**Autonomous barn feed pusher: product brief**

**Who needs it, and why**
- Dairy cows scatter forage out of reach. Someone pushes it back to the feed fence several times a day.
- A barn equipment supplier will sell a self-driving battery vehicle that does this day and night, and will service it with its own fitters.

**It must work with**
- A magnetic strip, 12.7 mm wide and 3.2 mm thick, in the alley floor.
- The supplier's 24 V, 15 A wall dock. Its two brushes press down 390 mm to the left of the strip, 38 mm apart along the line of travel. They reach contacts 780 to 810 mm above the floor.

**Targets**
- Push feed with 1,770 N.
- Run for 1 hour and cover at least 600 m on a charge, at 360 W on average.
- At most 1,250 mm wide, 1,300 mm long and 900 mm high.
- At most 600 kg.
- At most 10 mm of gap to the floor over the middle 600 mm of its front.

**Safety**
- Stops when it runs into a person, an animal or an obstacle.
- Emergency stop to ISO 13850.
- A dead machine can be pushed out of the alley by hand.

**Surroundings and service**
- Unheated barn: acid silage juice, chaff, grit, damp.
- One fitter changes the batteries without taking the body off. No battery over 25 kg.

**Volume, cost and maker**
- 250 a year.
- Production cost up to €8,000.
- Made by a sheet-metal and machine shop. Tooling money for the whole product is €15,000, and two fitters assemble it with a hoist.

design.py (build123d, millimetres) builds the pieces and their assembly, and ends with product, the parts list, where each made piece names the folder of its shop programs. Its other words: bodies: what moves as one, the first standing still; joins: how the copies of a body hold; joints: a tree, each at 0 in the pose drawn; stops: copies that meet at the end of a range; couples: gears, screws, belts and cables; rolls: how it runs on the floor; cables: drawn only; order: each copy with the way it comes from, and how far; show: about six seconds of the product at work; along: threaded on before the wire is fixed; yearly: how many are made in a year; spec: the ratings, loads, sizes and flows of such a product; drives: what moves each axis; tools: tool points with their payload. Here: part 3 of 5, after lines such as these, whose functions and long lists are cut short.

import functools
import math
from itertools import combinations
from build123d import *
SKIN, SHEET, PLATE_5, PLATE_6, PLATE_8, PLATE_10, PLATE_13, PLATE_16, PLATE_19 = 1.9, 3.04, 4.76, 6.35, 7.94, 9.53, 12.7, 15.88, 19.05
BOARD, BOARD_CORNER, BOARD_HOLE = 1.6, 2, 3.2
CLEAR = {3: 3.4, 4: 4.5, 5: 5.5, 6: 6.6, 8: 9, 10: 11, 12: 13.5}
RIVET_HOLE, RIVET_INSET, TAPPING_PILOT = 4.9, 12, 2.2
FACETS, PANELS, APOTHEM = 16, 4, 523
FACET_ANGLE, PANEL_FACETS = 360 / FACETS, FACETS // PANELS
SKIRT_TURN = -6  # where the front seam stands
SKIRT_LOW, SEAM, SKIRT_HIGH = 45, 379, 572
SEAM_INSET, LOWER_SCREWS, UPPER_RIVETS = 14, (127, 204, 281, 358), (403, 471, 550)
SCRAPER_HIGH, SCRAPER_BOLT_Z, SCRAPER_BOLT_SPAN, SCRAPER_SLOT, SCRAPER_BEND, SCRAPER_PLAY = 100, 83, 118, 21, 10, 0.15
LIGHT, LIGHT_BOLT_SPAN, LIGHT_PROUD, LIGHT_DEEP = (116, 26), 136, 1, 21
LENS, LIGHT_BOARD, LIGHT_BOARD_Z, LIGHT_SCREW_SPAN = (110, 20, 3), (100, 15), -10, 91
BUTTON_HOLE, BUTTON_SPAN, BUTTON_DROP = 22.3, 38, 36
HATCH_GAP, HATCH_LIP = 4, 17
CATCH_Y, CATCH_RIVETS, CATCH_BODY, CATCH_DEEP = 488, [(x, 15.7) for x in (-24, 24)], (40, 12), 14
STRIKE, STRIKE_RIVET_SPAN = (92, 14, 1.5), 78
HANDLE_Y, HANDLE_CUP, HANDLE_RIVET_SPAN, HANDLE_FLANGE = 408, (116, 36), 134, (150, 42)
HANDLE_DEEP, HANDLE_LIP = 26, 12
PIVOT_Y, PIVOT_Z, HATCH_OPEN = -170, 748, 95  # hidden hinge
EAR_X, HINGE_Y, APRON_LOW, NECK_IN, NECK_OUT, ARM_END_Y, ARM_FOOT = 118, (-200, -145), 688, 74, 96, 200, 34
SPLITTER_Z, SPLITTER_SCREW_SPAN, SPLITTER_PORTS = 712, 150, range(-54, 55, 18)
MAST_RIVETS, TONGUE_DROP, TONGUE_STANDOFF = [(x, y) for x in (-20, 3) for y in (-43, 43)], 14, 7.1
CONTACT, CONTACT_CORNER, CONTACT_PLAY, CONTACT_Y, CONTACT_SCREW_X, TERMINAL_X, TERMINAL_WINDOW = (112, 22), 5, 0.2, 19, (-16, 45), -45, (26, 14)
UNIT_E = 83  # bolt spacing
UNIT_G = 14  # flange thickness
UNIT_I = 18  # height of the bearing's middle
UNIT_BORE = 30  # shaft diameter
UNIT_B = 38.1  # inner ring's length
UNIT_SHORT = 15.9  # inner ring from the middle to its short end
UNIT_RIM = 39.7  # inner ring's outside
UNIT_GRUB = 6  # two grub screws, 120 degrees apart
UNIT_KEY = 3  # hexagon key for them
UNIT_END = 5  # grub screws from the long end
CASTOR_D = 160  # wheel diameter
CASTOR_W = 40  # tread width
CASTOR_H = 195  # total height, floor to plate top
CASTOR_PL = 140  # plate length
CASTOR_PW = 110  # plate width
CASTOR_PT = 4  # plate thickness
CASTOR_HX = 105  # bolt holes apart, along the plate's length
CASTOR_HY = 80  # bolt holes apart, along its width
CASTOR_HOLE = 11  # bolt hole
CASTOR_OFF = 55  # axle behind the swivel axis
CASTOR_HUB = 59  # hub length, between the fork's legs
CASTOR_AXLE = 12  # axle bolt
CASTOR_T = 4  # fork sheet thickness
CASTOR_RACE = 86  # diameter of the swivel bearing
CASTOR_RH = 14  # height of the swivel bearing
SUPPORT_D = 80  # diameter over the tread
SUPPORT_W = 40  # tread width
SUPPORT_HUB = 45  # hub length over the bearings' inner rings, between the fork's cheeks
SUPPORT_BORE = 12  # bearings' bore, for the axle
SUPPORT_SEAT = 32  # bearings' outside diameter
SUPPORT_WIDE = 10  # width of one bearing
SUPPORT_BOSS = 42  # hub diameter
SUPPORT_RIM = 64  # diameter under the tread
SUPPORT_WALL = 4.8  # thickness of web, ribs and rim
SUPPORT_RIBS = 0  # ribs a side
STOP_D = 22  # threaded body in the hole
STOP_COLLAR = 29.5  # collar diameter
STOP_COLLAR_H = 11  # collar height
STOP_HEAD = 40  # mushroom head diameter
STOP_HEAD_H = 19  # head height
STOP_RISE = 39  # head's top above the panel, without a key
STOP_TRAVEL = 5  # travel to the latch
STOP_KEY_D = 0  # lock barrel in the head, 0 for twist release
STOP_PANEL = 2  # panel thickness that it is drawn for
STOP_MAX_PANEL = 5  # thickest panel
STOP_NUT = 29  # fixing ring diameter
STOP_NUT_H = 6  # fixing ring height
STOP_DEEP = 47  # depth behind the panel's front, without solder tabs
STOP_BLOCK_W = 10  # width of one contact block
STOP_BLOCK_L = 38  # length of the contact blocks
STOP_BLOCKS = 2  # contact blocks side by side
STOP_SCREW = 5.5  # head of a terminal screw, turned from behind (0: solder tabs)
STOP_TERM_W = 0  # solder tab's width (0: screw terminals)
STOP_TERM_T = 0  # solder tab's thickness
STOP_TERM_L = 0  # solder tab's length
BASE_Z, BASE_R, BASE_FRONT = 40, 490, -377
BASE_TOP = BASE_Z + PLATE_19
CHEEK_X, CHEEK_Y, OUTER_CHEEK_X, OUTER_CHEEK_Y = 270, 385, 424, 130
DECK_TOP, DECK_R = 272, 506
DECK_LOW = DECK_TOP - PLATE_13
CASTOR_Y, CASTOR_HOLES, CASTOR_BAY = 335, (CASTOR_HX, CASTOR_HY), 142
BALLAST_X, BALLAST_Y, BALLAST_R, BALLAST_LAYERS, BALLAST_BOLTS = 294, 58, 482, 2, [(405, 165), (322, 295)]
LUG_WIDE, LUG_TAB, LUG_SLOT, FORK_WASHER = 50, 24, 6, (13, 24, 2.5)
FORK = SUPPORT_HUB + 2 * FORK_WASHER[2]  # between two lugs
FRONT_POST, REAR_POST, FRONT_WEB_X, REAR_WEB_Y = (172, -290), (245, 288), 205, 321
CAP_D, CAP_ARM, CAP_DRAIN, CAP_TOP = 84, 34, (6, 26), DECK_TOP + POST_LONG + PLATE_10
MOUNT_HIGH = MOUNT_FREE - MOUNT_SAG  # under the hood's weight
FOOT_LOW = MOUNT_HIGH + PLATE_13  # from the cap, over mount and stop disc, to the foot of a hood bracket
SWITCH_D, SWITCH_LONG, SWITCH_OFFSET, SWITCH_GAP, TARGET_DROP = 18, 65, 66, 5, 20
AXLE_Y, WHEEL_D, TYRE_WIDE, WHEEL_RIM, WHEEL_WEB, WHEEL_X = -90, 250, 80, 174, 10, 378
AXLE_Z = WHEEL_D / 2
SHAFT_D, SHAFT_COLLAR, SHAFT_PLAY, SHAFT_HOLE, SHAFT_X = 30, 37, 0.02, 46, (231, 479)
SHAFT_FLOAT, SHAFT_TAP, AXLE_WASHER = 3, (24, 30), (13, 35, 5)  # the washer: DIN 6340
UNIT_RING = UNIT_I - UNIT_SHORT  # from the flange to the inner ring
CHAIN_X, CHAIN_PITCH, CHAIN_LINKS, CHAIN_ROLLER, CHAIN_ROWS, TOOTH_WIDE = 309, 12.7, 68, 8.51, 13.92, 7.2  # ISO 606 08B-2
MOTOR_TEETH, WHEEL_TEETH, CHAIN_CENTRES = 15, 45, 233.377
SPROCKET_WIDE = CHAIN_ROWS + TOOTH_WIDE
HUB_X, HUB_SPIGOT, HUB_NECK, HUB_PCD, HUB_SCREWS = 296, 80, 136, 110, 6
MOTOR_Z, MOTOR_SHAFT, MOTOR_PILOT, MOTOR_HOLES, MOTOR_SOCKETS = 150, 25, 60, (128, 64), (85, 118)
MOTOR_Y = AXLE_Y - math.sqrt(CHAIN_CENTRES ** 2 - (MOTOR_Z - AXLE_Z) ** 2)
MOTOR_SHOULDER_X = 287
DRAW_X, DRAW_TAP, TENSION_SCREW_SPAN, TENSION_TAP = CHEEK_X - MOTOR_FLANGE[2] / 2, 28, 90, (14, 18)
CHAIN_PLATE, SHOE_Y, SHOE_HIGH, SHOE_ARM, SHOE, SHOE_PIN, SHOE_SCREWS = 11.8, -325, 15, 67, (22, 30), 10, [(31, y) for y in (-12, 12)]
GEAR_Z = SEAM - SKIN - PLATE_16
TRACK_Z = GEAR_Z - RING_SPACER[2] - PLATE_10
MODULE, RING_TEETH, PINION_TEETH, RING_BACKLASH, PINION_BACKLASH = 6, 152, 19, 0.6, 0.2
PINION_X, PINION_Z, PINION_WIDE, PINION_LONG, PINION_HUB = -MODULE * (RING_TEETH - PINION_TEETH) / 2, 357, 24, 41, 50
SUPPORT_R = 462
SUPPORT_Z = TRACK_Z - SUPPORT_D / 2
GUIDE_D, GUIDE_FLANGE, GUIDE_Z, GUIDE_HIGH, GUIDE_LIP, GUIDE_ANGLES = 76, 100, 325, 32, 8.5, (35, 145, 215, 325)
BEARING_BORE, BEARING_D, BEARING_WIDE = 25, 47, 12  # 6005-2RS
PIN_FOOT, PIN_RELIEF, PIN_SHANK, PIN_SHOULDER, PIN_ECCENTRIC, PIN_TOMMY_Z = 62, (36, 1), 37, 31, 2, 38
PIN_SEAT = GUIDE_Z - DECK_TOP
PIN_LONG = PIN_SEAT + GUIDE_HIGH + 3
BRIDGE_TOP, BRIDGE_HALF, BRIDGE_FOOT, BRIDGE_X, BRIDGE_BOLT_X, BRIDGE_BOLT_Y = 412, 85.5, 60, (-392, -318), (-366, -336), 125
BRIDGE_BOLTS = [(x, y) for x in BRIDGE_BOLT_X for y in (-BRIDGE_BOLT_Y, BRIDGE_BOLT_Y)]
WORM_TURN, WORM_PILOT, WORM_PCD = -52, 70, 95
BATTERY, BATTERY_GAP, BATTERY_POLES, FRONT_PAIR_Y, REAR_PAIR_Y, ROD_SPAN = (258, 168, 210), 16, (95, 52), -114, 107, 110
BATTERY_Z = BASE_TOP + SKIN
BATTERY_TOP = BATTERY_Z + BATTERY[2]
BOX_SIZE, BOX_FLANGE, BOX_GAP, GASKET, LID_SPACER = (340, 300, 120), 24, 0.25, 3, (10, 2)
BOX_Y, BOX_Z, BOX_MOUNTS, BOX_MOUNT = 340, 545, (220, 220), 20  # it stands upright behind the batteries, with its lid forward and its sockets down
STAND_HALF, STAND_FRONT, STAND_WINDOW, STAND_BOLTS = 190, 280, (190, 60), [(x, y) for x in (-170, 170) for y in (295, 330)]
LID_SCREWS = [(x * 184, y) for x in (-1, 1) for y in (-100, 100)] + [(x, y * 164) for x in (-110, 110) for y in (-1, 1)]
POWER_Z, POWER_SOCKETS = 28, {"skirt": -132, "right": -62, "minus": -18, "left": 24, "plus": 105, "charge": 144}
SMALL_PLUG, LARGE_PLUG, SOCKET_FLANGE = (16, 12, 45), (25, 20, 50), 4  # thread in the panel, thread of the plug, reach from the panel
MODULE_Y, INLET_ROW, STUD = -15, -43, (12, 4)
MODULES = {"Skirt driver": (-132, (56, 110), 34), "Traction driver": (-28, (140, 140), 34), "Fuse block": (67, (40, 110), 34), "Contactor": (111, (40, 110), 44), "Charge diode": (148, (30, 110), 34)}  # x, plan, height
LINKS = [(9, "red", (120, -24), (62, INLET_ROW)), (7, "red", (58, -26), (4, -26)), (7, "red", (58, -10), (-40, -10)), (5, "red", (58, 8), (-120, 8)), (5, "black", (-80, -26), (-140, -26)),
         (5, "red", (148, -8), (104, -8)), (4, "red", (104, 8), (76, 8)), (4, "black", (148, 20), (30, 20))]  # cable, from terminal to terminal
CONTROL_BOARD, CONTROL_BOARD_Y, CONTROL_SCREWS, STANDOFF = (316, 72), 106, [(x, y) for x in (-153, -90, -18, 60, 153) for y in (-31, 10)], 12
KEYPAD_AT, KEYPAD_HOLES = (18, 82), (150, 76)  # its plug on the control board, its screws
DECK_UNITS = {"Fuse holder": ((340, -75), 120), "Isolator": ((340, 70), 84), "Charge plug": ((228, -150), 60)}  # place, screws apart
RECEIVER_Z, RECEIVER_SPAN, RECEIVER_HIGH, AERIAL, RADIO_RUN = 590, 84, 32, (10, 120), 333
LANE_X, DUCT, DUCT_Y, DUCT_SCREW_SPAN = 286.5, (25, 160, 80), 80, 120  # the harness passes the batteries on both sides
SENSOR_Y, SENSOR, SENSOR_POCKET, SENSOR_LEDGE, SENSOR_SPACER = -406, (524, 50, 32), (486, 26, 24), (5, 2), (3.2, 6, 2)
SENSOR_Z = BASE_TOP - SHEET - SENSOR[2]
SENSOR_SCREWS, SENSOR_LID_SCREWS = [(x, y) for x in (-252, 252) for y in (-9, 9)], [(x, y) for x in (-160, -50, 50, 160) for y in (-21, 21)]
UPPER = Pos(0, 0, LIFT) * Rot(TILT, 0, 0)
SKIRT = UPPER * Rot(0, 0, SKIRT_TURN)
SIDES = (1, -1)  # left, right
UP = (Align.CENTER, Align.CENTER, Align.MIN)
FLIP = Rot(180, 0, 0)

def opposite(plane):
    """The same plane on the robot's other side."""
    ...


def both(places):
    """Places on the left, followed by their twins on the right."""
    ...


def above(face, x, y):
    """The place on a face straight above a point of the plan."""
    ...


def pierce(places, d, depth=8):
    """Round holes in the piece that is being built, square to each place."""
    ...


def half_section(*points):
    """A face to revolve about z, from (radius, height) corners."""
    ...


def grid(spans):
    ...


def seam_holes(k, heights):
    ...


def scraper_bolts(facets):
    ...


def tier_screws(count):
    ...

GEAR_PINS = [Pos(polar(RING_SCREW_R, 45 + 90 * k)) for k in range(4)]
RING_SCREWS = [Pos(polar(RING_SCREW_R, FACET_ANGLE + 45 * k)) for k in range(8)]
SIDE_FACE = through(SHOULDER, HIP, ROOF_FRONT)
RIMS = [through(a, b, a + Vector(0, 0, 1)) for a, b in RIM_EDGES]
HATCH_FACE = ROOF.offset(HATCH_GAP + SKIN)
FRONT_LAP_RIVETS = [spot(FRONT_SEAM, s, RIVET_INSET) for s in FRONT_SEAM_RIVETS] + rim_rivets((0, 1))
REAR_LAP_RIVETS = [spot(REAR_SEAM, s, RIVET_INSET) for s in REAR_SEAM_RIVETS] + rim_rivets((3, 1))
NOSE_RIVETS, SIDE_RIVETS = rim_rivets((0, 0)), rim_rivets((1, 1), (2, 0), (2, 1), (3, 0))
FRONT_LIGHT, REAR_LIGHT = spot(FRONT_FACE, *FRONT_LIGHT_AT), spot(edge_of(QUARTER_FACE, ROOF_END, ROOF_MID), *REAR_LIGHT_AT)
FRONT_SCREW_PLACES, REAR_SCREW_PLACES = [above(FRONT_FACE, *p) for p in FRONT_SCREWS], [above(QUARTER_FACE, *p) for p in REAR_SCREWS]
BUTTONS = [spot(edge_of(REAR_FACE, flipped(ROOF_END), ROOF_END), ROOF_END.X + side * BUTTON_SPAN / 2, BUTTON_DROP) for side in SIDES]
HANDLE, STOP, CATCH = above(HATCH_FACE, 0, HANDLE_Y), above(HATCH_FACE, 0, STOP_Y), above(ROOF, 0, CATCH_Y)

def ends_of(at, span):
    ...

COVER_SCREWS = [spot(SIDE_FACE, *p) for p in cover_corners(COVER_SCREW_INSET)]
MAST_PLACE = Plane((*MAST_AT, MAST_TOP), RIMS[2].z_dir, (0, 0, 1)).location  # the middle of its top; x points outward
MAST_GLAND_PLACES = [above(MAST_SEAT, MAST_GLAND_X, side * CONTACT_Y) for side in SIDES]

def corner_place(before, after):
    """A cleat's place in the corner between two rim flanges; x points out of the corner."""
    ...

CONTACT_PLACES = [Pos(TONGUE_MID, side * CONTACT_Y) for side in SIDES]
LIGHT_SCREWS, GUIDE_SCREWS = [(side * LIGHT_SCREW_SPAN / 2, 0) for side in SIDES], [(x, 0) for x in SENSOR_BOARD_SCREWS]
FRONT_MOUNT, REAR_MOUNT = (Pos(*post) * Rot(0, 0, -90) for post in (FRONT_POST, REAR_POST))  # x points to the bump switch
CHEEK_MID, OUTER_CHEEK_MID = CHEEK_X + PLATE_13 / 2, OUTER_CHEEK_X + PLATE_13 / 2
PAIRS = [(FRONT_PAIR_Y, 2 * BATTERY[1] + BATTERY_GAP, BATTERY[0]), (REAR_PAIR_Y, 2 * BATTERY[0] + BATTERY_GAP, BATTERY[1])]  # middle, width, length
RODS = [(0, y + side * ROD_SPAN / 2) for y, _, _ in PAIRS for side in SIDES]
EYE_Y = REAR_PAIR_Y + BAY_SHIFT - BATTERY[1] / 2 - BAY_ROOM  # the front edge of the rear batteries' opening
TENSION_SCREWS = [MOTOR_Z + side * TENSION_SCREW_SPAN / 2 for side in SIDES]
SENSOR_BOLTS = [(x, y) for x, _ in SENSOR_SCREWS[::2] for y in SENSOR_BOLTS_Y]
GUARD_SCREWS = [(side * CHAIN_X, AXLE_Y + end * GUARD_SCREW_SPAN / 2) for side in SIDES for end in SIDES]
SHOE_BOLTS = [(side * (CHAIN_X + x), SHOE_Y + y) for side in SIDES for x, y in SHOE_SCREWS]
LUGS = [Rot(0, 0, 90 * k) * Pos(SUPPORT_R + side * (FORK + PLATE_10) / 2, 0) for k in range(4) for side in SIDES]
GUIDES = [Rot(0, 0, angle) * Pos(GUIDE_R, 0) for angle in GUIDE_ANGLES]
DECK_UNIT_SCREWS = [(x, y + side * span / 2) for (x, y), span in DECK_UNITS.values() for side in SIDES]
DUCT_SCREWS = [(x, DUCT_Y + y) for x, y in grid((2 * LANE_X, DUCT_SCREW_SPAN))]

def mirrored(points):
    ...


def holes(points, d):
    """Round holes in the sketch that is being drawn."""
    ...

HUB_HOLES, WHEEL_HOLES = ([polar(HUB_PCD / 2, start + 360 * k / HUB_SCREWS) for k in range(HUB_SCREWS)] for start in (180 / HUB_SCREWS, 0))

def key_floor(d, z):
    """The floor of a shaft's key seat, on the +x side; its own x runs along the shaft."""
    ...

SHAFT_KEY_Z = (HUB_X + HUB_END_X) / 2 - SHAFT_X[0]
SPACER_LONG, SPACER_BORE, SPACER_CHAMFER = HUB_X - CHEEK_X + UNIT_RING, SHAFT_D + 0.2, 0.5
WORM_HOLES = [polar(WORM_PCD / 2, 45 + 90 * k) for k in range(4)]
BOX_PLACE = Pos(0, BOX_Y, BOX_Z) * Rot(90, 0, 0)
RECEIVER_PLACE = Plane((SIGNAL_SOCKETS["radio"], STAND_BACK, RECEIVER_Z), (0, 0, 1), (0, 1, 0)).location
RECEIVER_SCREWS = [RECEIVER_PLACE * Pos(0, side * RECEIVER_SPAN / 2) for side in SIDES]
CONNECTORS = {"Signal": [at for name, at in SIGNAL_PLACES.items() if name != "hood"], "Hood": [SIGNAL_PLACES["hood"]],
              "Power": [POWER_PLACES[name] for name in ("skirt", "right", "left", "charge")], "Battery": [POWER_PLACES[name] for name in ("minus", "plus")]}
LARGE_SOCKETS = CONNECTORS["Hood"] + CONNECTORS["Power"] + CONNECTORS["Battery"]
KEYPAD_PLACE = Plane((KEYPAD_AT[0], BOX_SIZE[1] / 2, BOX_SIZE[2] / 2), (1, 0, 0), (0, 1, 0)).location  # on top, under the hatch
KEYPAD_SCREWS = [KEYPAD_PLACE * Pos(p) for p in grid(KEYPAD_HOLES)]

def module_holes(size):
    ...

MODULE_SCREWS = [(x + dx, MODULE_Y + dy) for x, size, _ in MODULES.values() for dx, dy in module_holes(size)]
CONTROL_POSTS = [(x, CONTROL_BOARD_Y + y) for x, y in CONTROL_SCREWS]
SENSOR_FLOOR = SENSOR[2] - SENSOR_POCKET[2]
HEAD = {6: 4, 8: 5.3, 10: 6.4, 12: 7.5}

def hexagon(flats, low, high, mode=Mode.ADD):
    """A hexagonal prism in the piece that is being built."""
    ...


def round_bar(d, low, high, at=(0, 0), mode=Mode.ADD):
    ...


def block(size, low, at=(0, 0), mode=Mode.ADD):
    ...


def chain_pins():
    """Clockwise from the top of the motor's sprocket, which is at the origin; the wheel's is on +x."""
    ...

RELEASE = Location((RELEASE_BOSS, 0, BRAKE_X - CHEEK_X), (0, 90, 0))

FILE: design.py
def make_unit_inner_ring():
    with BuildPart() as ring:
        Cylinder(UNIT_RIM / 2, UNIT_B, align=(Align.CENTER, Align.CENTER, Align.MIN))
        chamfer(ring.edges().filter_by(GeomType.CIRCLE), 0.6)
        Cylinder(UNIT_BORE / 2, 3 * UNIT_B, mode=Mode.SUBTRACT)
        for turn in (-100, 20):
            side = Pos(0, 0, UNIT_B - UNIT_END) * Rot(0, 0, turn) * Pos(UNIT_RIM / 2, 0, 0) * Rot(0, 90, 0)
            with Locations(side):
                Cylinder(UNIT_GRUB / 2, 1.6, mode=Mode.SUBTRACT)  # a grub screw, just under the surface
            with BuildSketch(Plane(side)):
                RegularPolygon(UNIT_KEY / math.sqrt(3), 6)
            extrude(amount=-3, mode=Mode.SUBTRACT)
    return Pos(0, 0, UNIT_I - UNIT_SHORT) * ring.part


def make_castor_plate():
    with BuildPart() as plate:
        with Locations((0, 0, -CASTOR_PT / 2)):
            Box(CASTOR_PL, CASTOR_PW, CASTOR_PT)
        fillet(plate.edges().filter_by(Axis.Z), 2.5 * CASTOR_PT)
        with GridLocations(CASTOR_HX, CASTOR_HY, 2, 2):
            Hole(CASTOR_HOLE / 2)
        with Locations((0, 0, -CASTOR_PT)):  # upper ball race
            Cone(0.36 * CASTOR_RACE, 0.46 * CASTOR_RACE, 0.45 * CASTOR_RH, rotation=(180, 0, 0), align=(Align.CENTER, Align.CENTER, Align.MIN))
        floor = CASTOR_PT + CASTOR_RH + CASTOR_T
        with Locations((0, 0, -floor / 2 - 0.2)):  # king pin, riveted under the fork
            Cylinder(CASTOR_AXLE / 2 + 1, floor + 0.4 - CASTOR_PT)
        with Locations((0, 0, -floor - 0.2)):
            Cone(0.8 * CASTOR_AXLE + 1, 0.6 * CASTOR_AXLE, 0.3 * CASTOR_AXLE, rotation=(180, 0, 0), align=(Align.CENTER, Align.CENTER, Align.MIN))
        Cylinder(0.8 * CASTOR_AXLE, CASTOR_PT, mode=Mode.SUBTRACT)  # the pin's head lies sunk in the plate
    return plate.part


def make_castor_fork():
    top, axle = -CASTOR_PT - CASTOR_RH, CASTOR_D / 2 - CASTOR_H
    with BuildPart() as fork:
        with BuildSketch(Plane.YZ):  # bent sheet: a crown and two legs
            with Locations((0, top - CASTOR_H)):
                RectangleRounded(CASTOR_HUB + 2 * CASTOR_T, 2 * CASTOR_H, 2.5 * CASTOR_T)
                RectangleRounded(CASTOR_HUB, 2 * CASTOR_H - 2 * CASTOR_T, 1.5 * CASTOR_T, mode=Mode.SUBTRACT)
        extrude(amount=2 * CASTOR_D, both=True)
        with BuildSketch(Plane.XZ):  # outline from the side
            with Locations((-CASTOR_OFF, axle)):
                Circle(1.3 * CASTOR_AXLE)
            with Locations((0, top - CASTOR_RH / 2)):
                Rectangle(CASTOR_RACE, CASTOR_RH)
            make_hull()
        extrude(amount=CASTOR_D, both=True, mode=Mode.INTERSECT)
        with Locations((0, 0, top)):  # lower ball race
            Cone(CASTOR_RACE / 2, 0.46 * CASTOR_RACE, 0.5 * CASTOR_RH, align=(Align.CENTER, Align.CENTER, Align.MIN))
        with Locations((0, 0, top)):
            Cylinder(CASTOR_AXLE / 2 + 1.1, 3 * CASTOR_RH, mode=Mode.SUBTRACT)
        with Locations(Location((-CASTOR_OFF, 0, axle), (90, 0, 0))):
            Cylinder(CASTOR_AXLE / 2, CASTOR_HUB + 2 * CASTOR_T + 1.6 * CASTOR_AXLE)
        for side in (-1, 1):  # bolt head and nut
            with BuildSketch(Plane((-CASTOR_OFF, side * (CASTOR_HUB / 2 + CASTOR_T), axle), (1, 0, 0), (0, side, 0))):
                RegularPolygon(0.8 * CASTOR_AXLE, 6, major_radius=False)
            extrude(amount=0.65 * CASTOR_AXLE)
    return fork.part


def make_castor_wheel():
    with BuildPart() as wheel:
        with Locations(Location((-CASTOR_OFF, 0, CASTOR_D / 2 - CASTOR_H), (90, 0, 0))):
            Cylinder(CASTOR_D / 2, CASTOR_W)
        fillet(wheel.edges().filter_by(GeomType.CIRCLE), 0.16 * CASTOR_W)
        for side in (-1, 1):
            with Locations(Location((-CASTOR_OFF, side * CASTOR_W / 2, CASTOR_D / 2 - CASTOR_H), (90, 0, 0))):
                Cylinder(0.38 * CASTOR_D, 0.06 * CASTOR_W, mode=Mode.SUBTRACT)  # the rim lies in from the tread
                Cylinder(0.33 * CASTOR_D, 0.6 * CASTOR_W, mode=Mode.SUBTRACT)
        with Locations(Location((-CASTOR_OFF, 0, CASTOR_D / 2 - CASTOR_H), (90, 0, 0))):
            Cylinder(0.9 * CASTOR_AXLE + 2, CASTOR_HUB - 0.4)
            Cylinder(CASTOR_AXLE / 2 + 0.1, 2 * CASTOR_HUB, mode=Mode.SUBTRACT)
    return wheel.part


def make_support_centre():
    inside = SUPPORT_RIM / 2 - SUPPORT_WALL
    with BuildPart() as centre:
        with Locations((0, 0, SUPPORT_HUB / 2)):
            Cylinder(SUPPORT_RIM / 2, SUPPORT_W)
            Cylinder(inside, SUPPORT_W, mode=Mode.SUBTRACT)
            Cylinder(inside + 0.1, SUPPORT_WALL)  # web
            if SUPPORT_RIBS:
                with PolarLocations((inside + SUPPORT_BOSS / 2) / 2, SUPPORT_RIBS):
                    Box(inside - SUPPORT_BOSS / 2 + 2, SUPPORT_WALL * 0.8, SUPPORT_W * 0.7)
            Cylinder(SUPPORT_BOSS / 2, SUPPORT_HUB - 1)
            Cylinder(SUPPORT_SEAT / 2 - 2, SUPPORT_HUB, mode=Mode.SUBTRACT)
        with Locations((0, 0, (0.5 + SUPPORT_WIDE) / 2), (0, 0, SUPPORT_HUB - (0.5 + SUPPORT_WIDE) / 2)):
            Cylinder(SUPPORT_SEAT / 2, SUPPORT_WIDE + 0.5, mode=Mode.SUBTRACT)  # bearing seats
    return centre.part


def make_support_tread():
    with BuildPart() as tread:
        with Locations((0, 0, SUPPORT_HUB / 2)):
            Cylinder(SUPPORT_D / 2, SUPPORT_W)
            fillet(tread.edges(), 3)
            Cylinder(SUPPORT_RIM / 2, SUPPORT_W, mode=Mode.SUBTRACT)
    return tread.part


def make_support_bearings():
    with BuildPart() as bearings:
        with Locations((0, 0, SUPPORT_HUB / 2)):
            Cylinder(SUPPORT_BORE / 2 + 2.5, SUPPORT_HUB)  # inner rings and the spacer tube between them
        with Locations((0, 0, 0.5 + SUPPORT_WIDE / 2), (0, 0, SUPPORT_HUB - 0.5 - SUPPORT_WIDE / 2)):
            Cylinder(SUPPORT_SEAT / 2, SUPPORT_WIDE - 0.6)
            Cylinder(SUPPORT_SEAT / 2 - 2.5, SUPPORT_WIDE, mode=Mode.SUBTRACT)
            Cylinder(SUPPORT_SEAT / 2 - 2.4, SUPPORT_WIDE - 2)  # shields, set back between the rings
            Cylinder(SUPPORT_BORE / 2 + 2.5, SUPPORT_WIDE)
        with Locations((0, 0, SUPPORT_HUB / 2)):
            Cylinder(SUPPORT_BORE / 2, SUPPORT_HUB, mode=Mode.SUBTRACT)
    return bearings.part


def make_stop_body():
    with BuildPart() as body:
        Cylinder(STOP_COLLAR / 2, STOP_COLLAR_H, align=(Align.CENTER, Align.CENTER, Align.MIN))
        fillet(body.edges().group_by(Axis.Z)[-1], 1.2)
        Cylinder(STOP_D / 2, STOP_MAX_PANEL + STOP_NUT_H + 2, rotation=(180, 0, 0), align=(Align.CENTER, Align.CENTER, Align.MIN))
        with Locations((0, 0, STOP_COLLAR_H)):
            Cylinder(0.41 * STOP_D + 0.15, 2 * STOP_TRAVEL + 2, mode=Mode.SUBTRACT)  # the head's stem slides here
    return body.part


def make_stop_head():
    with BuildPart() as head:
        with Locations((0, 0, STOP_RISE - STOP_HEAD_H / 2)):
            Cylinder(STOP_HEAD / 2, STOP_HEAD_H)
        fillet(head.edges().group_by(Axis.Z)[-1], 0.5 * STOP_HEAD_H)
        fillet(head.edges().group_by(Axis.Z)[0], 1.5)
        with Locations((0, 0, STOP_COLLAR_H - 0.8)):
            Cylinder(0.41 * STOP_D, STOP_RISE - STOP_COLLAR_H - 2, align=(Align.CENTER, Align.CENTER, Align.MIN))
        if STOP_KEY_D:
            with Locations((0, 0, STOP_RISE - 1)):
                Cylinder(STOP_KEY_D / 2, 5, align=(Align.CENTER, Align.CENTER, Align.MIN))
            with Locations((0, 0, STOP_RISE + 4)):
                Box(2, 0.55 * STOP_KEY_D, 6, mode=Mode.SUBTRACT)  # keyway
        else:
            with BuildSketch(Plane.XY.offset(STOP_RISE)):  # arrows that show the way to turn
                for a in (0, 120, 240):
                    SlotArc(CenterArc((0, 0), 0.19 * STOP_HEAD, a, 60), 0.035 * STOP_HEAD)
                    with Locations(Location((0.19 * STOP_HEAD * math.cos(math.radians(a)), 0.19 * STOP_HEAD * math.sin(math.radians(a)), 0), (0, 0, a + 30))):
                        RegularPolygon(0.07 * STOP_HEAD, 3)
            extrude(amount=-0.7, mode=Mode.SUBTRACT)
    return head.part


def make_stop_nut():
    with BuildPart() as nut:
        with Locations((0, 0, -STOP_PANEL - STOP_NUT_H / 2)):
            Cylinder(STOP_NUT / 2, STOP_NUT_H)
            with PolarLocations(STOP_NUT / 2, 12):
                Cylinder(0.05 * STOP_NUT, STOP_NUT_H, mode=Mode.SUBTRACT)
            Cylinder(STOP_D / 2, STOP_NUT_H, mode=Mode.SUBTRACT)
    return nut.part


def make_stop_contacts():
    top = -STOP_MAX_PANEL - STOP_NUT_H - 2
    with BuildPart() as contacts:
        with Locations((0, 0, top - 3)):
            Box(STOP_COLLAR, STOP_COLLAR, 6)  # coupling on the body's end
        fillet(contacts.edges().filter_by(Axis.Z), 2)
        with Locations((0, 0, (top - 6 - STOP_DEEP) / 2)):
            with GridLocations(STOP_BLOCK_W, 0, STOP_BLOCKS, 1):
                Box(STOP_BLOCK_W - 0.3, STOP_BLOCK_L, STOP_DEEP + top - 6)
        if STOP_SCREW:
            with GridLocations(STOP_BLOCK_W, STOP_BLOCK_L, STOP_BLOCKS, 2):
                with Locations((0, 0, 8 - STOP_DEEP)):
                    Box(4.5, 12, 4.5, mode=Mode.SUBTRACT)  # the wire goes in at the block's end
            with GridLocations(STOP_BLOCK_W, STOP_BLOCK_L - 10, STOP_BLOCKS, 2):
                with Locations((0, 0, -STOP_DEEP)):
                    Cylinder(STOP_SCREW / 2 + 0.5, 6, mode=Mode.SUBTRACT)
                with Locations((0, 0, 2.2 - STOP_DEEP)):
                    Cylinder(STOP_SCREW / 2, 2.4)  # terminal screw, sunk
                with Locations((0, 0, 1 - STOP_DEEP)):
                    Box(STOP_SCREW, 1, 1.6, mode=Mode.SUBTRACT)
        else:
            with Locations((0, 0, -STOP_DEEP - STOP_TERM_L / 2)):
                with GridLocations(STOP_BLOCK_W, STOP_BLOCK_L - 1.6 * STOP_TERM_W, STOP_BLOCKS, 2):
                    Box(STOP_TERM_W, STOP_TERM_T, STOP_TERM_L)
    return contacts.part


# ================================================================ bought electrics
POLE_HIGH, LUG_REACH, LUG_HIGH, LUG_BARREL, BOW = 6, 16, 30, 11, (120, 40, 8)

def make_battery():  # plus is at -x
    with BuildPart() as battery:
        with BuildSketch():
            RectangleRounded(BATTERY[0] - 3, BATTERY[1] - 3, 6)
        extrude(amount=BATTERY[2] - 22)
        with BuildSketch(Plane.XY, Plane.XY.offset(BATTERY[2] - 22)):
            RectangleRounded(*BATTERY[:2], 6)
        extrude(amount=22)
        with BuildSketch(Plane.XZ):  # carrying handle
            with Locations((0, BATTERY[2])):
                RectangleRounded(BOW[0] + 2 * BOW[2], 2 * BOW[1], 10 + BOW[2])
                RectangleRounded(BOW[0], 2 * (BOW[1] - BOW[2]), 10, mode=Mode.SUBTRACT)
        extrude(amount=10, both=True)
        for side in SIDES:
            at = (side * BATTERY_POLES[0], BATTERY_POLES[1])
            round_bar(18, BATTERY[2], BATTERY[2] + POLE_HIGH, at)
            round_bar(6, BATTERY[2] + POLE_HIGH - 12, BATTERY[2] + POLE_HIGH, at, Mode.SUBTRACT)
    return battery.part


def make_cable_lug():
    with BuildPart() as lug:
        block((LUG_REACH + 10, 13, 2), 0, (LUG_REACH / 2 - 2, 0))
        round_bar(LUG_BARREL, 0, LUG_HIGH, (LUG_REACH, 0))
        round_bar(9.2, 14, LUG_HIGH, (LUG_REACH, 0), Mode.SUBTRACT)
        pierce([Pos()], 6.4)
    return lug.part


def make_pole_boot(*ways):  # pushed over a pole, its screw and the barrel of each lug
    barrels = [(way * LUG_REACH, 0) for way in ways]
    with BuildPart() as boot:
        for wide, top, mode in ((23, 13, Mode.ADD), (20, 11.5, Mode.SUBTRACT)):
            with BuildSketch(Plane.XY.offset(-POLE_HIGH)):
                with Locations((sum(ways) * LUG_REACH / 2, 0)):
                    SlotCenterToCenter(len(ways) * LUG_REACH, wide)
            extrude(amount=POLE_HIGH + top, mode=mode)
        for at in barrels:
            round_bar(LUG_BARREL + 3, 11.5, LUG_HIGH + 6, at)
            round_bar(LUG_BARREL - 0.1, 11.5, LUG_HIGH + 6, at, Mode.SUBTRACT)
    return boot.part


def make_ring_terminal():
    with BuildPart() as terminal:
        block((18, 8, 0.8), 0, (5, 0))
        round_bar(6, 0, 14, (11, 0))
        pierce([Pos()], 4.3)
    return terminal.part


def make_gland(d):
    with BuildPart() as gland:
        hexagon(d + 4, 0, 6)
        revolve(half_section((0, -9), (d / 2, -9), (d / 2, 0), (d / 2 + 1.5, 0), (d / 2 + 1.5, d + 1), (d / 2 - 2, d + 6), (0, d + 6)), Axis.Z)
        pierce([Pos()], d - 7, 40)
    return gland.part


def make_socket(d, mate, _):  # z = 0 is the panel's outer face
    with BuildPart() as socket:
        round_bar(d, -d, 0)
        round_bar(d + 4, 0, SOCKET_FLANGE)
        round_bar(mate, SOCKET_FLANGE - 9, SOCKET_FLANGE, mode=Mode.SUBTRACT)
        round_bar(mate - 3.6, SOCKET_FLANGE - 9, SOCKET_FLANGE - 0.5)
        block((1.6, 1.2, 9), SOCKET_FLANGE - 9, (mate / 2 - 1.8, 0), Mode.SUBTRACT)  # keyway
    return socket.part


def make_plug(d, mate, reach):  # as it stands in its socket
    with BuildPart() as plug:
        revolve(half_section((0, SOCKET_FLANGE), (mate / 2 - 1.7, SOCKET_FLANGE), (mate / 2 - 1.7, SOCKET_FLANGE - 8), (mate / 2, SOCKET_FLANGE - 8), (mate / 2, SOCKET_FLANGE), (d / 2 + 0.5, SOCKET_FLANGE),
                             (d / 2 + 0.5, 18), (d / 2 - 1, 19), (d / 2 - 1, reach - 12), (d / 2 - 3.5, reach), (0, reach)), Axis.Z)
        block((1.2, 0.9, 8), SOCKET_FLANGE - 8, (mate / 2 - 1.8, 0))  # key
    return plug.part


def module_at(x):
    return next(module for module in MODULES.values() if abs(x - module[0]) < module[1][0] / 2)


def make_module(name):  # a cased unit on a flange, which sheds its heat into the box; its power terminals face the lid
    middle, size, high = MODULES[name]
    studs = [(x, INLET_ROW) for x in POWER_SOCKETS.values()] + [p for link in LINKS for p in link[2:]]
    with BuildPart() as module:
        with BuildSketch():
            RectangleRounded(*size, 4)
            holes(module_holes(size), CLEAR[4])
        extrude(amount=3)
        block((size[0], size[1] - 26, high - 3), 3)
        for x, y in studs:
            if module_at(x) == MODULES[name]:
                round_bar(STUD[0], high, high + STUD[1], (x - middle, y - MODULE_Y))
    return module.part


def make_deck_unit(span, wide, high, knob=False):
    with BuildPart() as unit:
        with BuildSketch():
            RectangleRounded(wide, span + 14, 6)
            holes([(0, side * span / 2) for side in SIDES], CLEAR[5])
        extrude(amount=5)
        with BuildSketch():
            RectangleRounded(wide, span - 16, 6)
        extrude(amount=high)
        if knob:
            round_bar(50, high, high + 8)
            block((12, 50, 18), high + 8)
    return unit.part


def make_receiver():
    with BuildPart() as receiver:
        add(make_deck_unit(RECEIVER_SPAN, 60, RECEIVER_HIGH))
        pierce([Pos(0, 0, RECEIVER_HIGH)], 6)
    return receiver.part


def make_aerial():  # its tip stands over the skirt's top edge, in the gap that runs all round under the hood's rim
    with BuildPart() as aerial:
        round_bar(6, -6, 0)
        Cone(AERIAL[0] / 2, AERIAL[0] / 2 - 2, AERIAL[1], align=UP)
    return aerial.part


def make_keypad():
    with BuildPart() as keypad:
        with BuildSketch():
            RectangleRounded(KEYPAD_HOLES[0] + 14, KEYPAD_HOLES[1] + 14, 7)
            holes(grid(KEYPAD_HOLES), CLEAR[4])
        extrude(amount=3)
        block((KEYPAD_HOLES[0] - 12, KEYPAD_HOLES[1] + 8, 15), 3)
        block((100, 36, 1), 17, (0, -22), Mode.SUBTRACT)
        with Locations((0, 24, 18)):
            with GridLocations(24, 18, 5, 2):
                Box(18, 12, 1, align=UP)
        round_bar(26, -12, 0)
    return keypad.part


def make_splitter():  # z = 0 is its back; its sockets point to -y, and one to +z
    with BuildPart() as splitter:
        with BuildSketch():
            RectangleRounded(SPLITTER_SCREW_SPAN + 14, 30, 5)
            holes([(side * SPLITTER_SCREW_SPAN / 2, 0) for side in SIDES], CLEAR[4])
        extrude(amount=3)
        block((SPLITTER_SCREW_SPAN - 16, 30, 27), 3)
        with Locations(*[Location((x, -15, 18), (90, 0, 0)) for x in SPLITTER_PORTS], Pos(SPLITTER_PORTS[0], 0, 30)):
            Cylinder(7, 14, align=UP)
    return splitter.part


def make_bump_switch():  # z = 0 is its sensing face
    with BuildPart() as switch:
        round_bar(SWITCH_D, 10 - SWITCH_LONG, 0)
        round_bar(9, -SWITCH_LONG, 10 - SWITCH_LONG)
    return switch.part


def make_push_button():
    with BuildPart() as button:
        revolve(half_section((0, -36), (9, -36), (9, -18), (11, -18), (11, 0), (12.5, 0), (12.5, 1), (11, 2), (8.5, 2), (8.5, 1.2), (8, 1.2), (8, 2), (0, 2)), Axis.Z)
    return button.part


STOP_GUARD_FLOOR = 2


def make_stop_guard():
    with BuildPart() as guard:
        revolve(half_section((BUTTON_HOLE / 2, 0), (29, 0), (29, 38), (26.5, 38), (26.5, STOP_GUARD_FLOOR), (BUTTON_HOLE / 2, STOP_GUARD_FLOOR)), Axis.Z)
        with Locations((0, 0, 40)):
            Cylinder(22, 70, rotation=(90, 0, 0), mode=Mode.SUBTRACT)
    return guard.part


def make_handle():
    with BuildPart() as handle:
        with BuildSketch():
            RectangleRounded(*HANDLE_FLANGE, 5)
            holes([(side * HANDLE_RIVET_SPAN / 2, 0) for side in SIDES], RIVET_HOLE)
        extrude(amount=SKIN)
        with BuildSketch():
            RectangleRounded(*HANDLE_CUP, 4)
        extrude(amount=-HANDLE_DEEP)
        with BuildSketch(Plane.XY.offset(-1)):
            RectangleRounded(HANDLE_CUP[0] - 4, HANDLE_CUP[1] - 4, 3)
        extrude(amount=3 - HANDLE_DEEP, mode=Mode.SUBTRACT)
        with BuildSketch(Plane.XY.offset(-1)):  # the fingers hook under the lip that is left at the rear
            with Locations((0, -HANDLE_LIP / 2)):
                RectangleRounded(HANDLE_CUP[0] - 4, HANDLE_CUP[1] - 4 - HANDLE_LIP, 3)
        extrude(amount=1 + SKIN, mode=Mode.SUBTRACT)
    return handle.part


def make_catch():  # z = 0 is the ledge's top
    with BuildPart() as catch:
        block((*CATCH_BODY, CATCH_DEEP + HATCH_GAP - STRIKE[2]), -CATCH_DEEP)
        block((64, 28, SKIN), -2 * SKIN, (0, 8))
        pierce([Pos(p) for p in CATCH_RIVETS], RIVET_HOLE)
    return catch.part


def make_strike():
    with BuildPart() as strike:
        with BuildSketch():
            RectangleRounded(*STRIKE[:2], 2)
            holes([(side * STRIKE_RIVET_SPAN / 2, 0) for side in SIDES], RIVET_HOLE)
        extrude(amount=-STRIKE[2])
    return strike.part


def make_duct():
    wide, long, high = DUCT
    with BuildPart() as duct:
        block(DUCT, 0)
        block((wide - 3, long, high), 2, mode=Mode.SUBTRACT)
        for y in range(-60, 61, 20):
            block((wide, 8, high), 14, (0, y), Mode.SUBTRACT)
        pierce([Pos(0, side * DUCT_SCREW_SPAN / 2) for side in SIDES], CLEAR[5])
    return duct.part


def make_duct_cover():
    with BuildPart() as cover:
        block((DUCT[0] + 2, DUCT[1], 6.5), DUCT[2] - 5)
        block(DUCT, 0, mode=Mode.SUBTRACT)
    return cover.part


def make_cable_clip():
    with BuildPart() as clip:
        block((20, 20, 2), 0)
        block((6, 14, 12), 2)
        with Locations((0, 0, 8)):
            Cylinder(4.5, 8, rotation=(0, 90, 0), mode=Mode.SUBTRACT)
    return clip.part


# ================================================================ where every copy stands
def on_deck(points, z=DECK_TOP):
    return [UPPER * Pos(x, y, z) for x, y in points]


def on_hood(places, z=0, under=False):
    """Places on the hood's faces, so far above them; under turns them to face inward."""
    return [UPPER * at * Pos(0, 0, z) * (FLIP if under else Pos()) for at in places]


def round_skirt(places):
    return [SKIRT * Rot(0, 0, 90 * k) * at for k in range(PANELS) for at in places]


def sideways(x, y, z, clock=Vector(0, 0, 1), out=1):
    """Left and right places whose z points outward (or inward)."""
    return [Plane((side * x, y, z), clock, (side * out, 0, 0)).location for side in SIDES]


def each(bases, *places):
    return [base * at for base in bases for at in places]


CHAINS = [Plane((side * CHAIN_X, MOTOR_Y, MOTOR_Z), (0, AXLE_Y - MOTOR_Y, AXLE_Z - MOTOR_Z), (1, 0, 0)) for side in SIDES]
MOTOR_CLOCK, WHEEL_CLOCK = (CHAINS[0].x_dir * p.X + CHAINS[0].y_dir * p.Y for p in (chain_pins()[0], chain_pins()[CHAIN_LINKS // 2] - Vector(CHAIN_CENTRES)))
SLACK_PINS = [CHAINS[0].from_local_coords(chain_pins()[k]) for k in (-8, -9)]
SLACK_RUN = Plane(SLACK_PINS[0], SLACK_PINS[1] - SLACK_PINS[0], (1, 0, 0))
SHOE_RISE = -SLACK_RUN.to_local_coords(Vector(CHAIN_X, SHOE_Y, BASE_TOP + SHOE_HIGH)).Y - (CHAIN_PLATE + SHOE[0]) / 2
SHOE_ANGLE = math.degrees(math.asin(SHOE_RISE / SHOE_ARM) + math.asin(SLACK_RUN.x_dir.Z))
HUBS, SHAFTS, SPROCKETS, WHEELS = (sideways(x, AXLE_Y, AXLE_Z, WHEEL_CLOCK) for x in (HUB_X, SHAFT_X[0], CHAIN_X, WHEEL_X))
UNITS = sideways(CHEEK_X, AXLE_Y, AXLE_Z, out=-1) + sideways(OUTER_CHEEK_X + PLATE_13, AXLE_Y, AXLE_Z)
MOTORS, MOTOR_SHAFTS = sideways(CHEEK_X, MOTOR_Y, MOTOR_Z), sideways(CHEEK_X, MOTOR_Y, MOTOR_Z, MOTOR_CLOCK)
MOTOR_OUTPUT = (MOTOR_SHOULDER_X - CHEEK_X, CHAIN_X + SPROCKET_WIDE / 2 - MOTOR_SHOULDER_X)  # shoulder, seat
WORM_OUTPUT = (BRIDGE_TOP - PINION_Z - PINION_LONG, PINION_LONG)
MESH = (SKIRT_TURN + 90 + 180 / RING_TEETH) % (360 / RING_TEETH)
PINION_AXIS = UPPER * Pos(PINION_X, 0) * Rot(0, 0, 180 + MESH * RING_TEETH / PINION_TEETH + 180 / PINION_TEETH)
WORM, WORM_SHAFT = UPPER * Pos(PINION_X, 0, BRIDGE_TOP) * Rot(0, 0, WORM_TURN), PINION_AXIS * Pos(0, 0, BRIDGE_TOP) * FLIP
OUTPUTS = [*((at, *MOTOR_OUTPUT) for at in MOTOR_SHAFTS), (WORM_SHAFT, *WORM_OUTPUT)]
SUPPORTS = [UPPER * Rot(0, 0, 90 * k) * Location((SUPPORT_R, 0, SUPPORT_Z), (0, 90, 0)) for k in range(4)]
SUPPORT_GRIP = FORK / 2 + PLATE_10
ROLLERS = [UPPER * at * Pos(0, 0, GUIDE_Z) for at in GUIDES]
ROLLER_BEARINGS = each(ROLLERS, Pos(), Pos(0, 0, GUIDE_HIGH - BEARING_WIDE))
CASTOR = Pos(0, CASTOR_Y, CASTOR_H)
TRAILING = CASTOR * Rot(0, 0, -90)
MOUNTS = [UPPER * Pos(0, 0, CAP_TOP) * at for at in (FRONT_MOUNT, REAR_MOUNT, Pos(-2 * FRONT_POST[0], 0) * FRONT_MOUNT, Pos(-2 * REAR_POST[0], 0) * REAR_MOUNT)]
# Each bump switch looks at the head of a bolt, and is on while it sees it. Pushed 7 aside, by 200 N, the hood takes the bolt out of sight; its nuts set that distance.
TARGETS = each(MOUNTS, Pos(SWITCH_OFFSET, 0, FOOT_LOW))
BUMP_SWITCHES = each(TARGETS, Pos(0, 0, -TARGET_DROP - SWITCH_GAP))
TENSIONERS = [Plane((side * CHEEK_MID, -CHEEK_Y - PLATE_6 / 2, MOTOR_Z), (side, 0, 0), (0, -1, 0)).location for side in SIDES]
BATTERIES = [Pos(side * (BATTERY[1] + BATTERY_GAP) / 2, FRONT_PAIR_Y, BATTERY_Z) * Rot(0, 0, -90 * side) for side in SIDES]
BATTERIES += [Pos(side * (BATTERY[0] + BATTERY_GAP) / 2, REAR_PAIR_Y, BATTERY_Z) * Rot(0, 0, 180) for side in SIDES]
POLES = [Pos((at * Pos(x, BATTERY_POLES[1], BATTERY[2] + POLE_HIGH)).position) for at in BATTERIES for x in (-BATTERY_POLES[0], BATTERY_POLES[0])]  # plus, minus of each
LUG_SEATS = [(1, 180, 0), (2, 0, 0), (5, 90, 0), (6, 90, 0), (7, 0, 0), (3, 90, 0), (0, -90, 0), (4, 0, 0), (7, 180, 2)]  # pole, heading, height
TWIN_POLE = LUG_SEATS[-1][0]  # it takes the minus lead as well as its link
TWIN_LUGS = [k for k, seat in enumerate(LUG_SEATS, 1) if seat[0] == TWIN_POLE]
CABLE_LUGS = [POLES[pole] * Pos(0, 0, z) * Rot(0, 0, heading) for pole, heading, z in LUG_SEATS]
BOX = UPPER * BOX_PLACE
LID = BOX * Pos(0, 0, BOX_SIZE[2] + LID_SPACER[1])
TROUGH = Pos(0, SENSOR_Y, SENSOR_Z)
GUIDE_BOARD = TROUGH * Pos(0, 0, SENSOR_FLOOR + SENSOR_SPACER[2])
LIGHTS = on_hood(both([FRONT_LIGHT, REAR_LIGHT]))
PIVOTS = [UPPER * at for at in sideways(EAR_X, PIVOT_Y, PIVOT_Z)]
SPLITTER = UPPER * Plane((0, HINGE_Y[0] + SHEET, SPLITTER_Z), (1, 0, 0), (0, 1, 0)).location * Rot(0, 0, 180)
TONGUE_PLACE = UPPER * MAST_PLACE * Pos(0, 0, -TONGUE_DROP)
TERMINALS = [TONGUE_PLACE * at * Pos(TERMINAL_X, 0, -PLATE_5) * FLIP for at in CONTACT_PLACES]
STOP_PLACE = UPPER * STOP
COVERS = on_hood(both([SIDE_FACE.location]))
MAST_GLANDS = on_hood([MAST_PLACE * at for at in MAST_GLAND_PLACES])
SIDE_CLIPS = on_hood(both([above(SIDE_FACE, 254, -70), above(SIDE_FACE, 281, 170)]), -SKIN, True)
HATCH_CLIPS = on_hood([above(HATCH_FACE, x, y) * Rot(0, 0, turn) for x, y, turn in ((66, 30, 90), (0, 320, 90))], -SKIN, True)

PLACES = {
    # frame
    "Base plate": [Pos(0, 0, BASE_Z)],
    "Inner cheek": [Plane.YZ.offset(side * CHEEK_MID - PLATE_13 / 2).location for side in SIDES],
    "Outer cheek": [Plane.YZ.offset(side * OUTER_CHEEK_MID - PLATE_13 / 2).location for side in SIDES],
    "Castor bridge": [CASTOR],
    "Deck": [UPPER * Pos(0, 0, DECK_LOW)],
    "Roller lug": [UPPER * at * Pos(0, 0, DECK_TOP) * Plane.YZ.location for at in LUGS],
    "Hood post": each(MOUNTS, Pos(0, 0, DECK_TOP - CAP_TOP)),
    "Post cap": each(MOUNTS, Pos(0, 0, -PLATE_10)),
    "Stop ring": MOUNTS,
    "Lifting eye": [UPPER * Plane((0, EYE_Y - PLATE_13 / 2, 0), (side, 0, 0), (0, -side, 0)).location for side in SIDES],
    "Ballast plate": [Pos(0, 0, BASE_TOP + (k + 0.5) * PLATE_19) * Rot(0, turn, 0) for turn in (0, 180) for k in range(BALLAST_LAYERS)],
    "Ballast bolt": [Pos(x, y, BASE_TOP + BALLAST_LAYERS * PLATE_19) for x, y in mirrored(BALLAST_BOLTS)],
    # wheels
    "Wheel hub": HUBS,
    "Drive wheel": WHEELS,
    "Wheel screw": each(WHEELS, *[Pos(p) * Pos(0, 0, WHEEL_WEB / 2) for p in WHEEL_HOLES]),
    "Wheel sprocket": SPROCKETS,
    "Sprocket screw": each(SPROCKETS, *[Pos(p) * Pos(0, 0, -SPROCKET_WIDE / 2) * FLIP for p in HUB_HOLES]),
    "Wheel shaft": SHAFTS,
    "Wheel key": each(SHAFTS, key_floor(SHAFT_D, SHAFT_KEY_Z).location),
    "Wheel spacer": each(HUBS, Pos(0, 0, -SPACER_LONG)),
    "Wheel bearing housing": UNITS,
    "Wheel bearing outer ring": UNITS,
    "Wheel bearing inner ring": UNITS,
    "Axle washer": each(UNITS[:2], Pos(0, 0, UNIT_RING + UNIT_B)),
    "Axle screw": each(UNITS[:2], Pos(0, 0, UNIT_RING + UNIT_B + AXLE_WASHER[2])),
    "Bearing bolt": each(UNITS, *[Pos(x, y, UNIT_G) for x, y in grid((UNIT_E, UNIT_E))]),
    "Wheel gearmotor": MOTORS,
    "Wheel gearmotor shaft": MOTOR_SHAFTS,
    "Motor washer": each(MOTORS, *[Pos(x, y, PLATE_13) for x, y in grid(MOTOR_HOLES)]),
    "Motor screw": each(MOTORS, *[Pos(x, y, PLATE_13 + 1.6) for x, y in grid(MOTOR_HOLES)]),
    "Tension plate": TENSIONERS,
    "Tension plate screw": each(TENSIONERS, *[Pos(0, z - MOTOR_Z, PLATE_6 / 2) for z in TENSION_SCREWS]),
    "Draw screw": each(TENSIONERS, Pos(DRAW_X - CHEEK_MID, 0, PLATE_6 / 2)),
    "Release lever": each(MOTORS, RELEASE),
    "Motor key": [at * key_floor(MOTOR_SHAFT, shoulder + long / 2).location for at, shoulder, long in OUTPUTS],
    "Motor sprocket": each(MOTOR_SHAFTS, Pos(0, 0, CHAIN_X - CHEEK_X)),
    "End washer": [at * Pos(0, 0, shoulder + long) for at, shoulder, long in OUTPUTS],
    "End screw": [at * Pos(0, 0, shoulder + long + 1.5) for at, shoulder, long in OUTPUTS],
    "Chain": [chain.location for chain in CHAINS],
    "Tensioner base": [Pos(side * CHAIN_X, SHOE_Y, BASE_TOP) * Rot(0, 0, 90 - 90 * side) for side in SIDES],
    "Tensioner arm": [Pos(side * CHAIN_X, SHOE_Y, BASE_TOP + SHOE_HIGH) * Rot(SHOE_ANGLE, 0, 0) for side in SIDES],
    "Tensioner screw": [Pos(x, y, BASE_TOP + 4) for x, y in SHOE_BOLTS],
    "Chain guard": [Pos(side * CHAIN_X, AXLE_Y) * Rot(0, 0, 90 - 90 * side) for side in SIDES],
    "Guard screw": [Pos(x, y, BASE_Z - SHEET) * FLIP for x, y in GUARD_SCREWS],
    "Castor plate": [CASTOR],
    "Castor fork": [TRAILING],
    "Castor wheel": [TRAILING],
    "Castor bolt": [CASTOR * Pos(x, y, -CASTOR_PT) * FLIP for x, y in grid(CASTOR_HOLES)],
    # guide sensor
    "Sensor trough": [TROUGH],
    "Guide board spacer": [TROUGH * Pos(x, y, SENSOR_FLOOR) for x, y in GUIDE_SCREWS],
    "Guide board": [GUIDE_BOARD],
    "Guide board screw": [GUIDE_BOARD * Pos(x, y, BOARD) for x, y in GUIDE_SCREWS],
    "Sensor gasket": [TROUGH * Pos(0, 0, SENSOR[2] - SENSOR_LEDGE[1])],
    "Sensor lid": [TROUGH * Pos(0, 0, SENSOR[2])],
    "Signal gland": [Pos(0, SENSOR_Y, BASE_TOP)],
    "Signal gland nut": [Pos(0, SENSOR_Y, BASE_TOP - SHEET) * FLIP],
    "Sensor lid screw": [Pos(x, SENSOR_Y + y, BASE_TOP) for x, y in SENSOR_LID_SCREWS],
    "Sensor bracket": [Pos(x, 0, BASE_TOP) for x, _ in SENSOR_SCREWS[::2]],
    "Sensor screw": [Pos(x, SENSOR_Y + y, BASE_TOP + PLATE_5) for x, y in SENSOR_SCREWS],
    "Sensor bracket screw": [Pos(x, y, BASE_TOP + PLATE_5) for x, y in SENSOR_BOLTS],
    # skirt bearing and drive
    **{f"Support wheel {part}": each(SUPPORTS, Pos(0, 0, -SUPPORT_HUB / 2)) for part in ("centre", "tread", "bearings")},
    "Support shim": each(SUPPORTS, Pos(0, 0, SUPPORT_HUB / 2), FLIP * Pos(0, 0, SUPPORT_HUB / 2)),
    "Support washer": each(SUPPORTS, Pos(0, 0, SUPPORT_GRIP), FLIP * Pos(0, 0, SUPPORT_GRIP)),
    "Support axle": each(SUPPORTS, Pos(0, 0, SUPPORT_GRIP + FORK_WASHER[2])),
    "Support nut": each(SUPPORTS, FLIP * Pos(0, 0, SUPPORT_GRIP + FORK_WASHER[2])),
    "Track ring": [SKIRT * Pos(0, 0, TRACK_Z)],
    "Ring spacer": each([SKIRT * Pos(0, 0, TRACK_Z + PLATE_10)], *RING_SCREWS),
    "Ring screw": each([SKIRT * Pos(0, 0, TRACK_Z)], *[at * FLIP for at in RING_SCREWS]),
    "Gear ring": [SKIRT * Pos(0, 0, GEAR_Z)],
    "Gear pin": each([SKIRT * Pos(0, 0, TRACK_Z + 0.2)], *GEAR_PINS),
    "Guide roller": ROLLERS,
    "Roller bearing outer ring": ROLLER_BEARINGS,
    "Roller bearing inner ring": ROLLER_BEARINGS,
    "Guide pin": each(ROLLERS, Pos(0, 0, -PIN_SEAT)),
    "Circlip": each(ROLLERS, Pos(0, 0, GUIDE_HIGH + 0.05)),
    "Guide bolt": each(ROLLERS, Pos(0, PIN_ECCENTRIC, PIN_LONG - PIN_SEAT)),
    "Drive bridge": [UPPER],
    "Bridge washer": on_deck(BRIDGE_BOLTS, DECK_TOP + PLATE_8),
    "Bridge bolt": on_deck(BRIDGE_BOLTS, DECK_TOP + PLATE_8 + 2),
    "Skirt gearmotor": [WORM],
    "Skirt gearmotor shaft": [WORM_SHAFT],
    "Skirt motor screw": [WORM * Pos(p) * Pos(0, 0, -PLATE_8) * FLIP for p in WORM_HOLES],
    "Pinion": [PINION_AXIS * Pos(0, 0, PINION_Z)],
    # skirt
    "Lower panel": round_skirt([Pos()]),
    "Upper panel": round_skirt([Pos()]),
    "Seam screw": round_skirt(seam_holes(0, LOWER_SCREWS)),
    "Seam nut": round_skirt([at * Pos(0, 0, -2 * SKIN) * FLIP for at in seam_holes(PANEL_FACETS, LOWER_SCREWS)]),
    "Upper rivet": round_skirt(seam_holes(0, UPPER_RIVETS)),
    "Skirt hoop": [SKIRT],
    "Scraper": round_skirt([Pos()])[::2],
    "Scraper washer": each([SKIRT], *[at * Pos(0, 0, PLATE_10 + SCRAPER_PLAY) for at in scraper_bolts(range(FACETS))]),
    "Scraper bolt": each([SKIRT], *[at * Pos(0, 0, PLATE_10 + SCRAPER_PLAY + 1.5) for at in scraper_bolts(range(FACETS))]),
    "Tier washer": each([SKIRT * Pos(0, 0, SEAM + SKIN)], *tier_screws(FACETS)),
    "Tier screw": each([SKIRT * Pos(0, 0, SEAM + SKIN + 1.6)], *tier_screws(FACETS)),
    # supply
    "Front tray": [Pos(0, FRONT_PAIR_Y, BASE_TOP)],
    "Rear tray": [Pos(0, REAR_PAIR_Y, BASE_TOP)],
    "Battery rod": [Pos(x, y, BASE_TOP + 227) for x, y in RODS],
    "Tray nut": [Pos(x, y, BATTERY_Z) * Rot(0, 0, 90) for x, y in RODS],
    "Battery": BATTERIES,
    "Battery clamp": [Pos(0, y, BATTERY_TOP) * Rot(0, 0, 90) for y, _, _ in PAIRS],
    "Clamp nut": [Pos(x, y, BATTERY_TOP + SHEET) for x, y in RODS],
    "Cable lug": CABLE_LUGS,
    "Pole screw": [at * Pos(0, 0, 2 + max(z for pole, _, z in LUG_SEATS if pole == k)) for k, at in enumerate(POLES)],
    "Pole boot": [at for at, (pole, _, _) in zip(CABLE_LUGS, LUG_SEATS) if pole != TWIN_POLE],
    "Twin boot": [POLES[TWIN_POLE]],
    **{name: on_deck([at]) for name, (at, _) in DECK_UNITS.items()},
    "Deck screw": on_deck(DECK_UNIT_SCREWS, DECK_TOP + 5),
    **{name: on_deck(mirrored([(LANE_X, DUCT_Y)])) for name in ("Cable duct", "Duct cover")},
    "Duct screw": on_deck(DUCT_SCREWS, DECK_TOP + 2),
    # control box
    "Box stand": [UPPER],
    "Stand bolt": on_deck(STAND_BOLTS, DECK_TOP + PLATE_6),
    "Receiver": [UPPER * RECEIVER_PLACE],
    "Aerial": [UPPER * RECEIVER_PLACE * Pos(0, 0, RECEIVER_HIGH)],
    "Receiver screw": [UPPER * at * Pos(0, 0, 5) for at in RECEIVER_SCREWS],
    "Box mount": [BOX * Pos(x, y, -BOX_MOUNT) for x, y in grid(BOX_MOUNTS)],
    "Box nut": [BOX * Pos(x, y, -BOX_MOUNT - PLATE_6) * FLIP for x, y in grid(BOX_MOUNTS)],
    "Control box": [BOX],
    "Box screw": [BOX * Pos(x, y, SHEET) for x, y in grid(BOX_MOUNTS)],
    "Lid nut": [BOX * Pos(x, y, BOX_SIZE[2] - SHEET) * FLIP for x, y in LID_SCREWS],
    "Standoff": [BOX * Pos(p) for p in CONTROL_POSTS],
    **{f"{kind} {half}": each([BOX], *places) for kind, places in CONNECTORS.items() for half in ("socket", "plug")},
    "Small socket nut": each(each([BOX], *CONNECTORS["Signal"]), Pos(0, 0, -SHEET) * FLIP),
    "Large socket nut": each(each([BOX], *LARGE_SOCKETS), Pos(0, 0, -SHEET) * FLIP),
    **{name: [BOX * Pos(x, MODULE_Y, SHEET)] for name, (x, _, _) in MODULES.items()},
    "Module nut": [BOX * Pos(p) * FLIP for p in MODULE_SCREWS],
    "Module screw": [BOX * Pos(x, y, SHEET + 3) for x, y in MODULE_SCREWS],
    "Control board": [BOX * Pos(0, CONTROL_BOARD_Y, STANDOFF)],
    "Control board screw": [BOX * Pos(x, y, STANDOFF + BOARD) for x, y in CONTROL_POSTS],
    "Box gasket": [BOX * Pos(0, 0, BOX_SIZE[2])],
    "Lid spacer": [BOX * Pos(x, y, BOX_SIZE[2]) for x, y in LID_SCREWS],
    "Box lid": [LID],
    "Lid screw": [LID * Pos(x, y, SHEET) for x, y in LID_SCREWS],
    "Keypad": [BOX * KEYPAD_PLACE],
    "Keypad nut": [BOX * at * Pos(0, 0, -SHEET) * FLIP for at in KEYPAD_SCREWS],
    "Keypad screw": [BOX * at * Pos(0, 0, 3) for at in KEYPAD_SCREWS],
    # hood mounts
    "Hood mount": MOUNTS,
    "Stop disc": each(MOUNTS, Pos(0, 0, MOUNT_HIGH)),
    "Bump switch": BUMP_SWITCHES,
    "Bump switch nut": each(MOUNTS, Pos(SWITCH_OFFSET, 0), Pos(SWITCH_OFFSET, 0, -PLATE_10) * FLIP),
    **{f"{end} {side} bracket": [UPPER] for side in ("left", "right") for end in ("Front", "Rear")},
    "Bracket nut": on_hood(both(FRONT_SCREW_PLACES + REAR_SCREW_PLACES), -SKIN - SHEET, True),
    "Bump target": each(TARGETS, Pos(0, 0, HEAD[10] - TARGET_DROP) * FLIP),
    "Target nut": each(TARGETS, FLIP, Pos(0, 0, SHEET)),
    "Mount washer": each(MOUNTS, Pos(0, 0, FOOT_LOW + SHEET)),
    "Mount screw": each(MOUNTS, Pos(0, 0, FOOT_LOW + SHEET + 1.6)),
    "Hood screw": on_hood(both(FRONT_SCREW_PLACES + REAR_SCREW_PLACES)),
    # hood
    **{name: [UPPER] for name in ("Front panel", "Left panel", "Right panel", "Rear panel", "Hatch", "Hinge bracket", "Left arm", "Right arm")},

    "Nose cleat": on_hood([corner_place(opposite(RIMS[0]), RIMS[0])]),
    "Shoulder cleat": on_hood(both([corner_place(RIMS[1], RIMS[2])])),
    "Hip cleat": on_hood(both([corner_place(RIMS[2], RIMS[3])])),
    "Hood rivet": on_hood(both(FRONT_LAP_RIVETS + REAR_LAP_RIVETS + NOSE_RIVETS + SIDE_RIVETS)),
    "Cover nut": on_hood(both(COVER_SCREWS), -SKIN, True),
    "Light housing": LIGHTS,
    "Light board": each(LIGHTS, Pos(0, 0, LIGHT_BOARD_Z)),
    "Light board screw": each(LIGHTS, *[Pos(x, y, LIGHT_BOARD_Z + BOARD) for x, y in LIGHT_SCREWS]),
    "Lens": each(LIGHTS, Pos(0, 0, LIGHT_PROUD - LENS[2])),
    "Light bolt": each(LIGHTS, *ends_of(Pos(), LIGHT_BOLT_SPAN)),
    "Light washer": each(each(LIGHTS, *ends_of(Pos(), LIGHT_BOLT_SPAN)), Pos(0, 0, -SKIN - SHEET) * FLIP),
    "Light nut": each(each(LIGHTS, *ends_of(Pos(), LIGHT_BOLT_SPAN)), Pos(0, 0, -SKIN - SHEET - 1) * FLIP),
    "Push button": on_hood(BUTTONS),
    "Push button nut": on_hood(BUTTONS, -SKIN, True),
    "Friction washer": each(PIVOTS, Pos(), Pos(0, 0, 2 + SHEET)),
    "Disc spring": each(PIVOTS, Pos(0, 0, 4 + SHEET)),
    "Pivot bolt": each(PIVOTS, Pos(0, 0, 5.2 + SHEET)),
    "Pivot nut": each(PIVOTS, Pos(0, 0, -SHEET) * FLIP),
    "Splitter": [SPLITTER],
    "Splitter nut": ends_of(SPLITTER * Pos(0, 0, -SHEET) * FLIP, SPLITTER_SCREW_SPAN),
    "Splitter screw": ends_of(SPLITTER * Pos(0, 0, 3), SPLITTER_SCREW_SPAN),
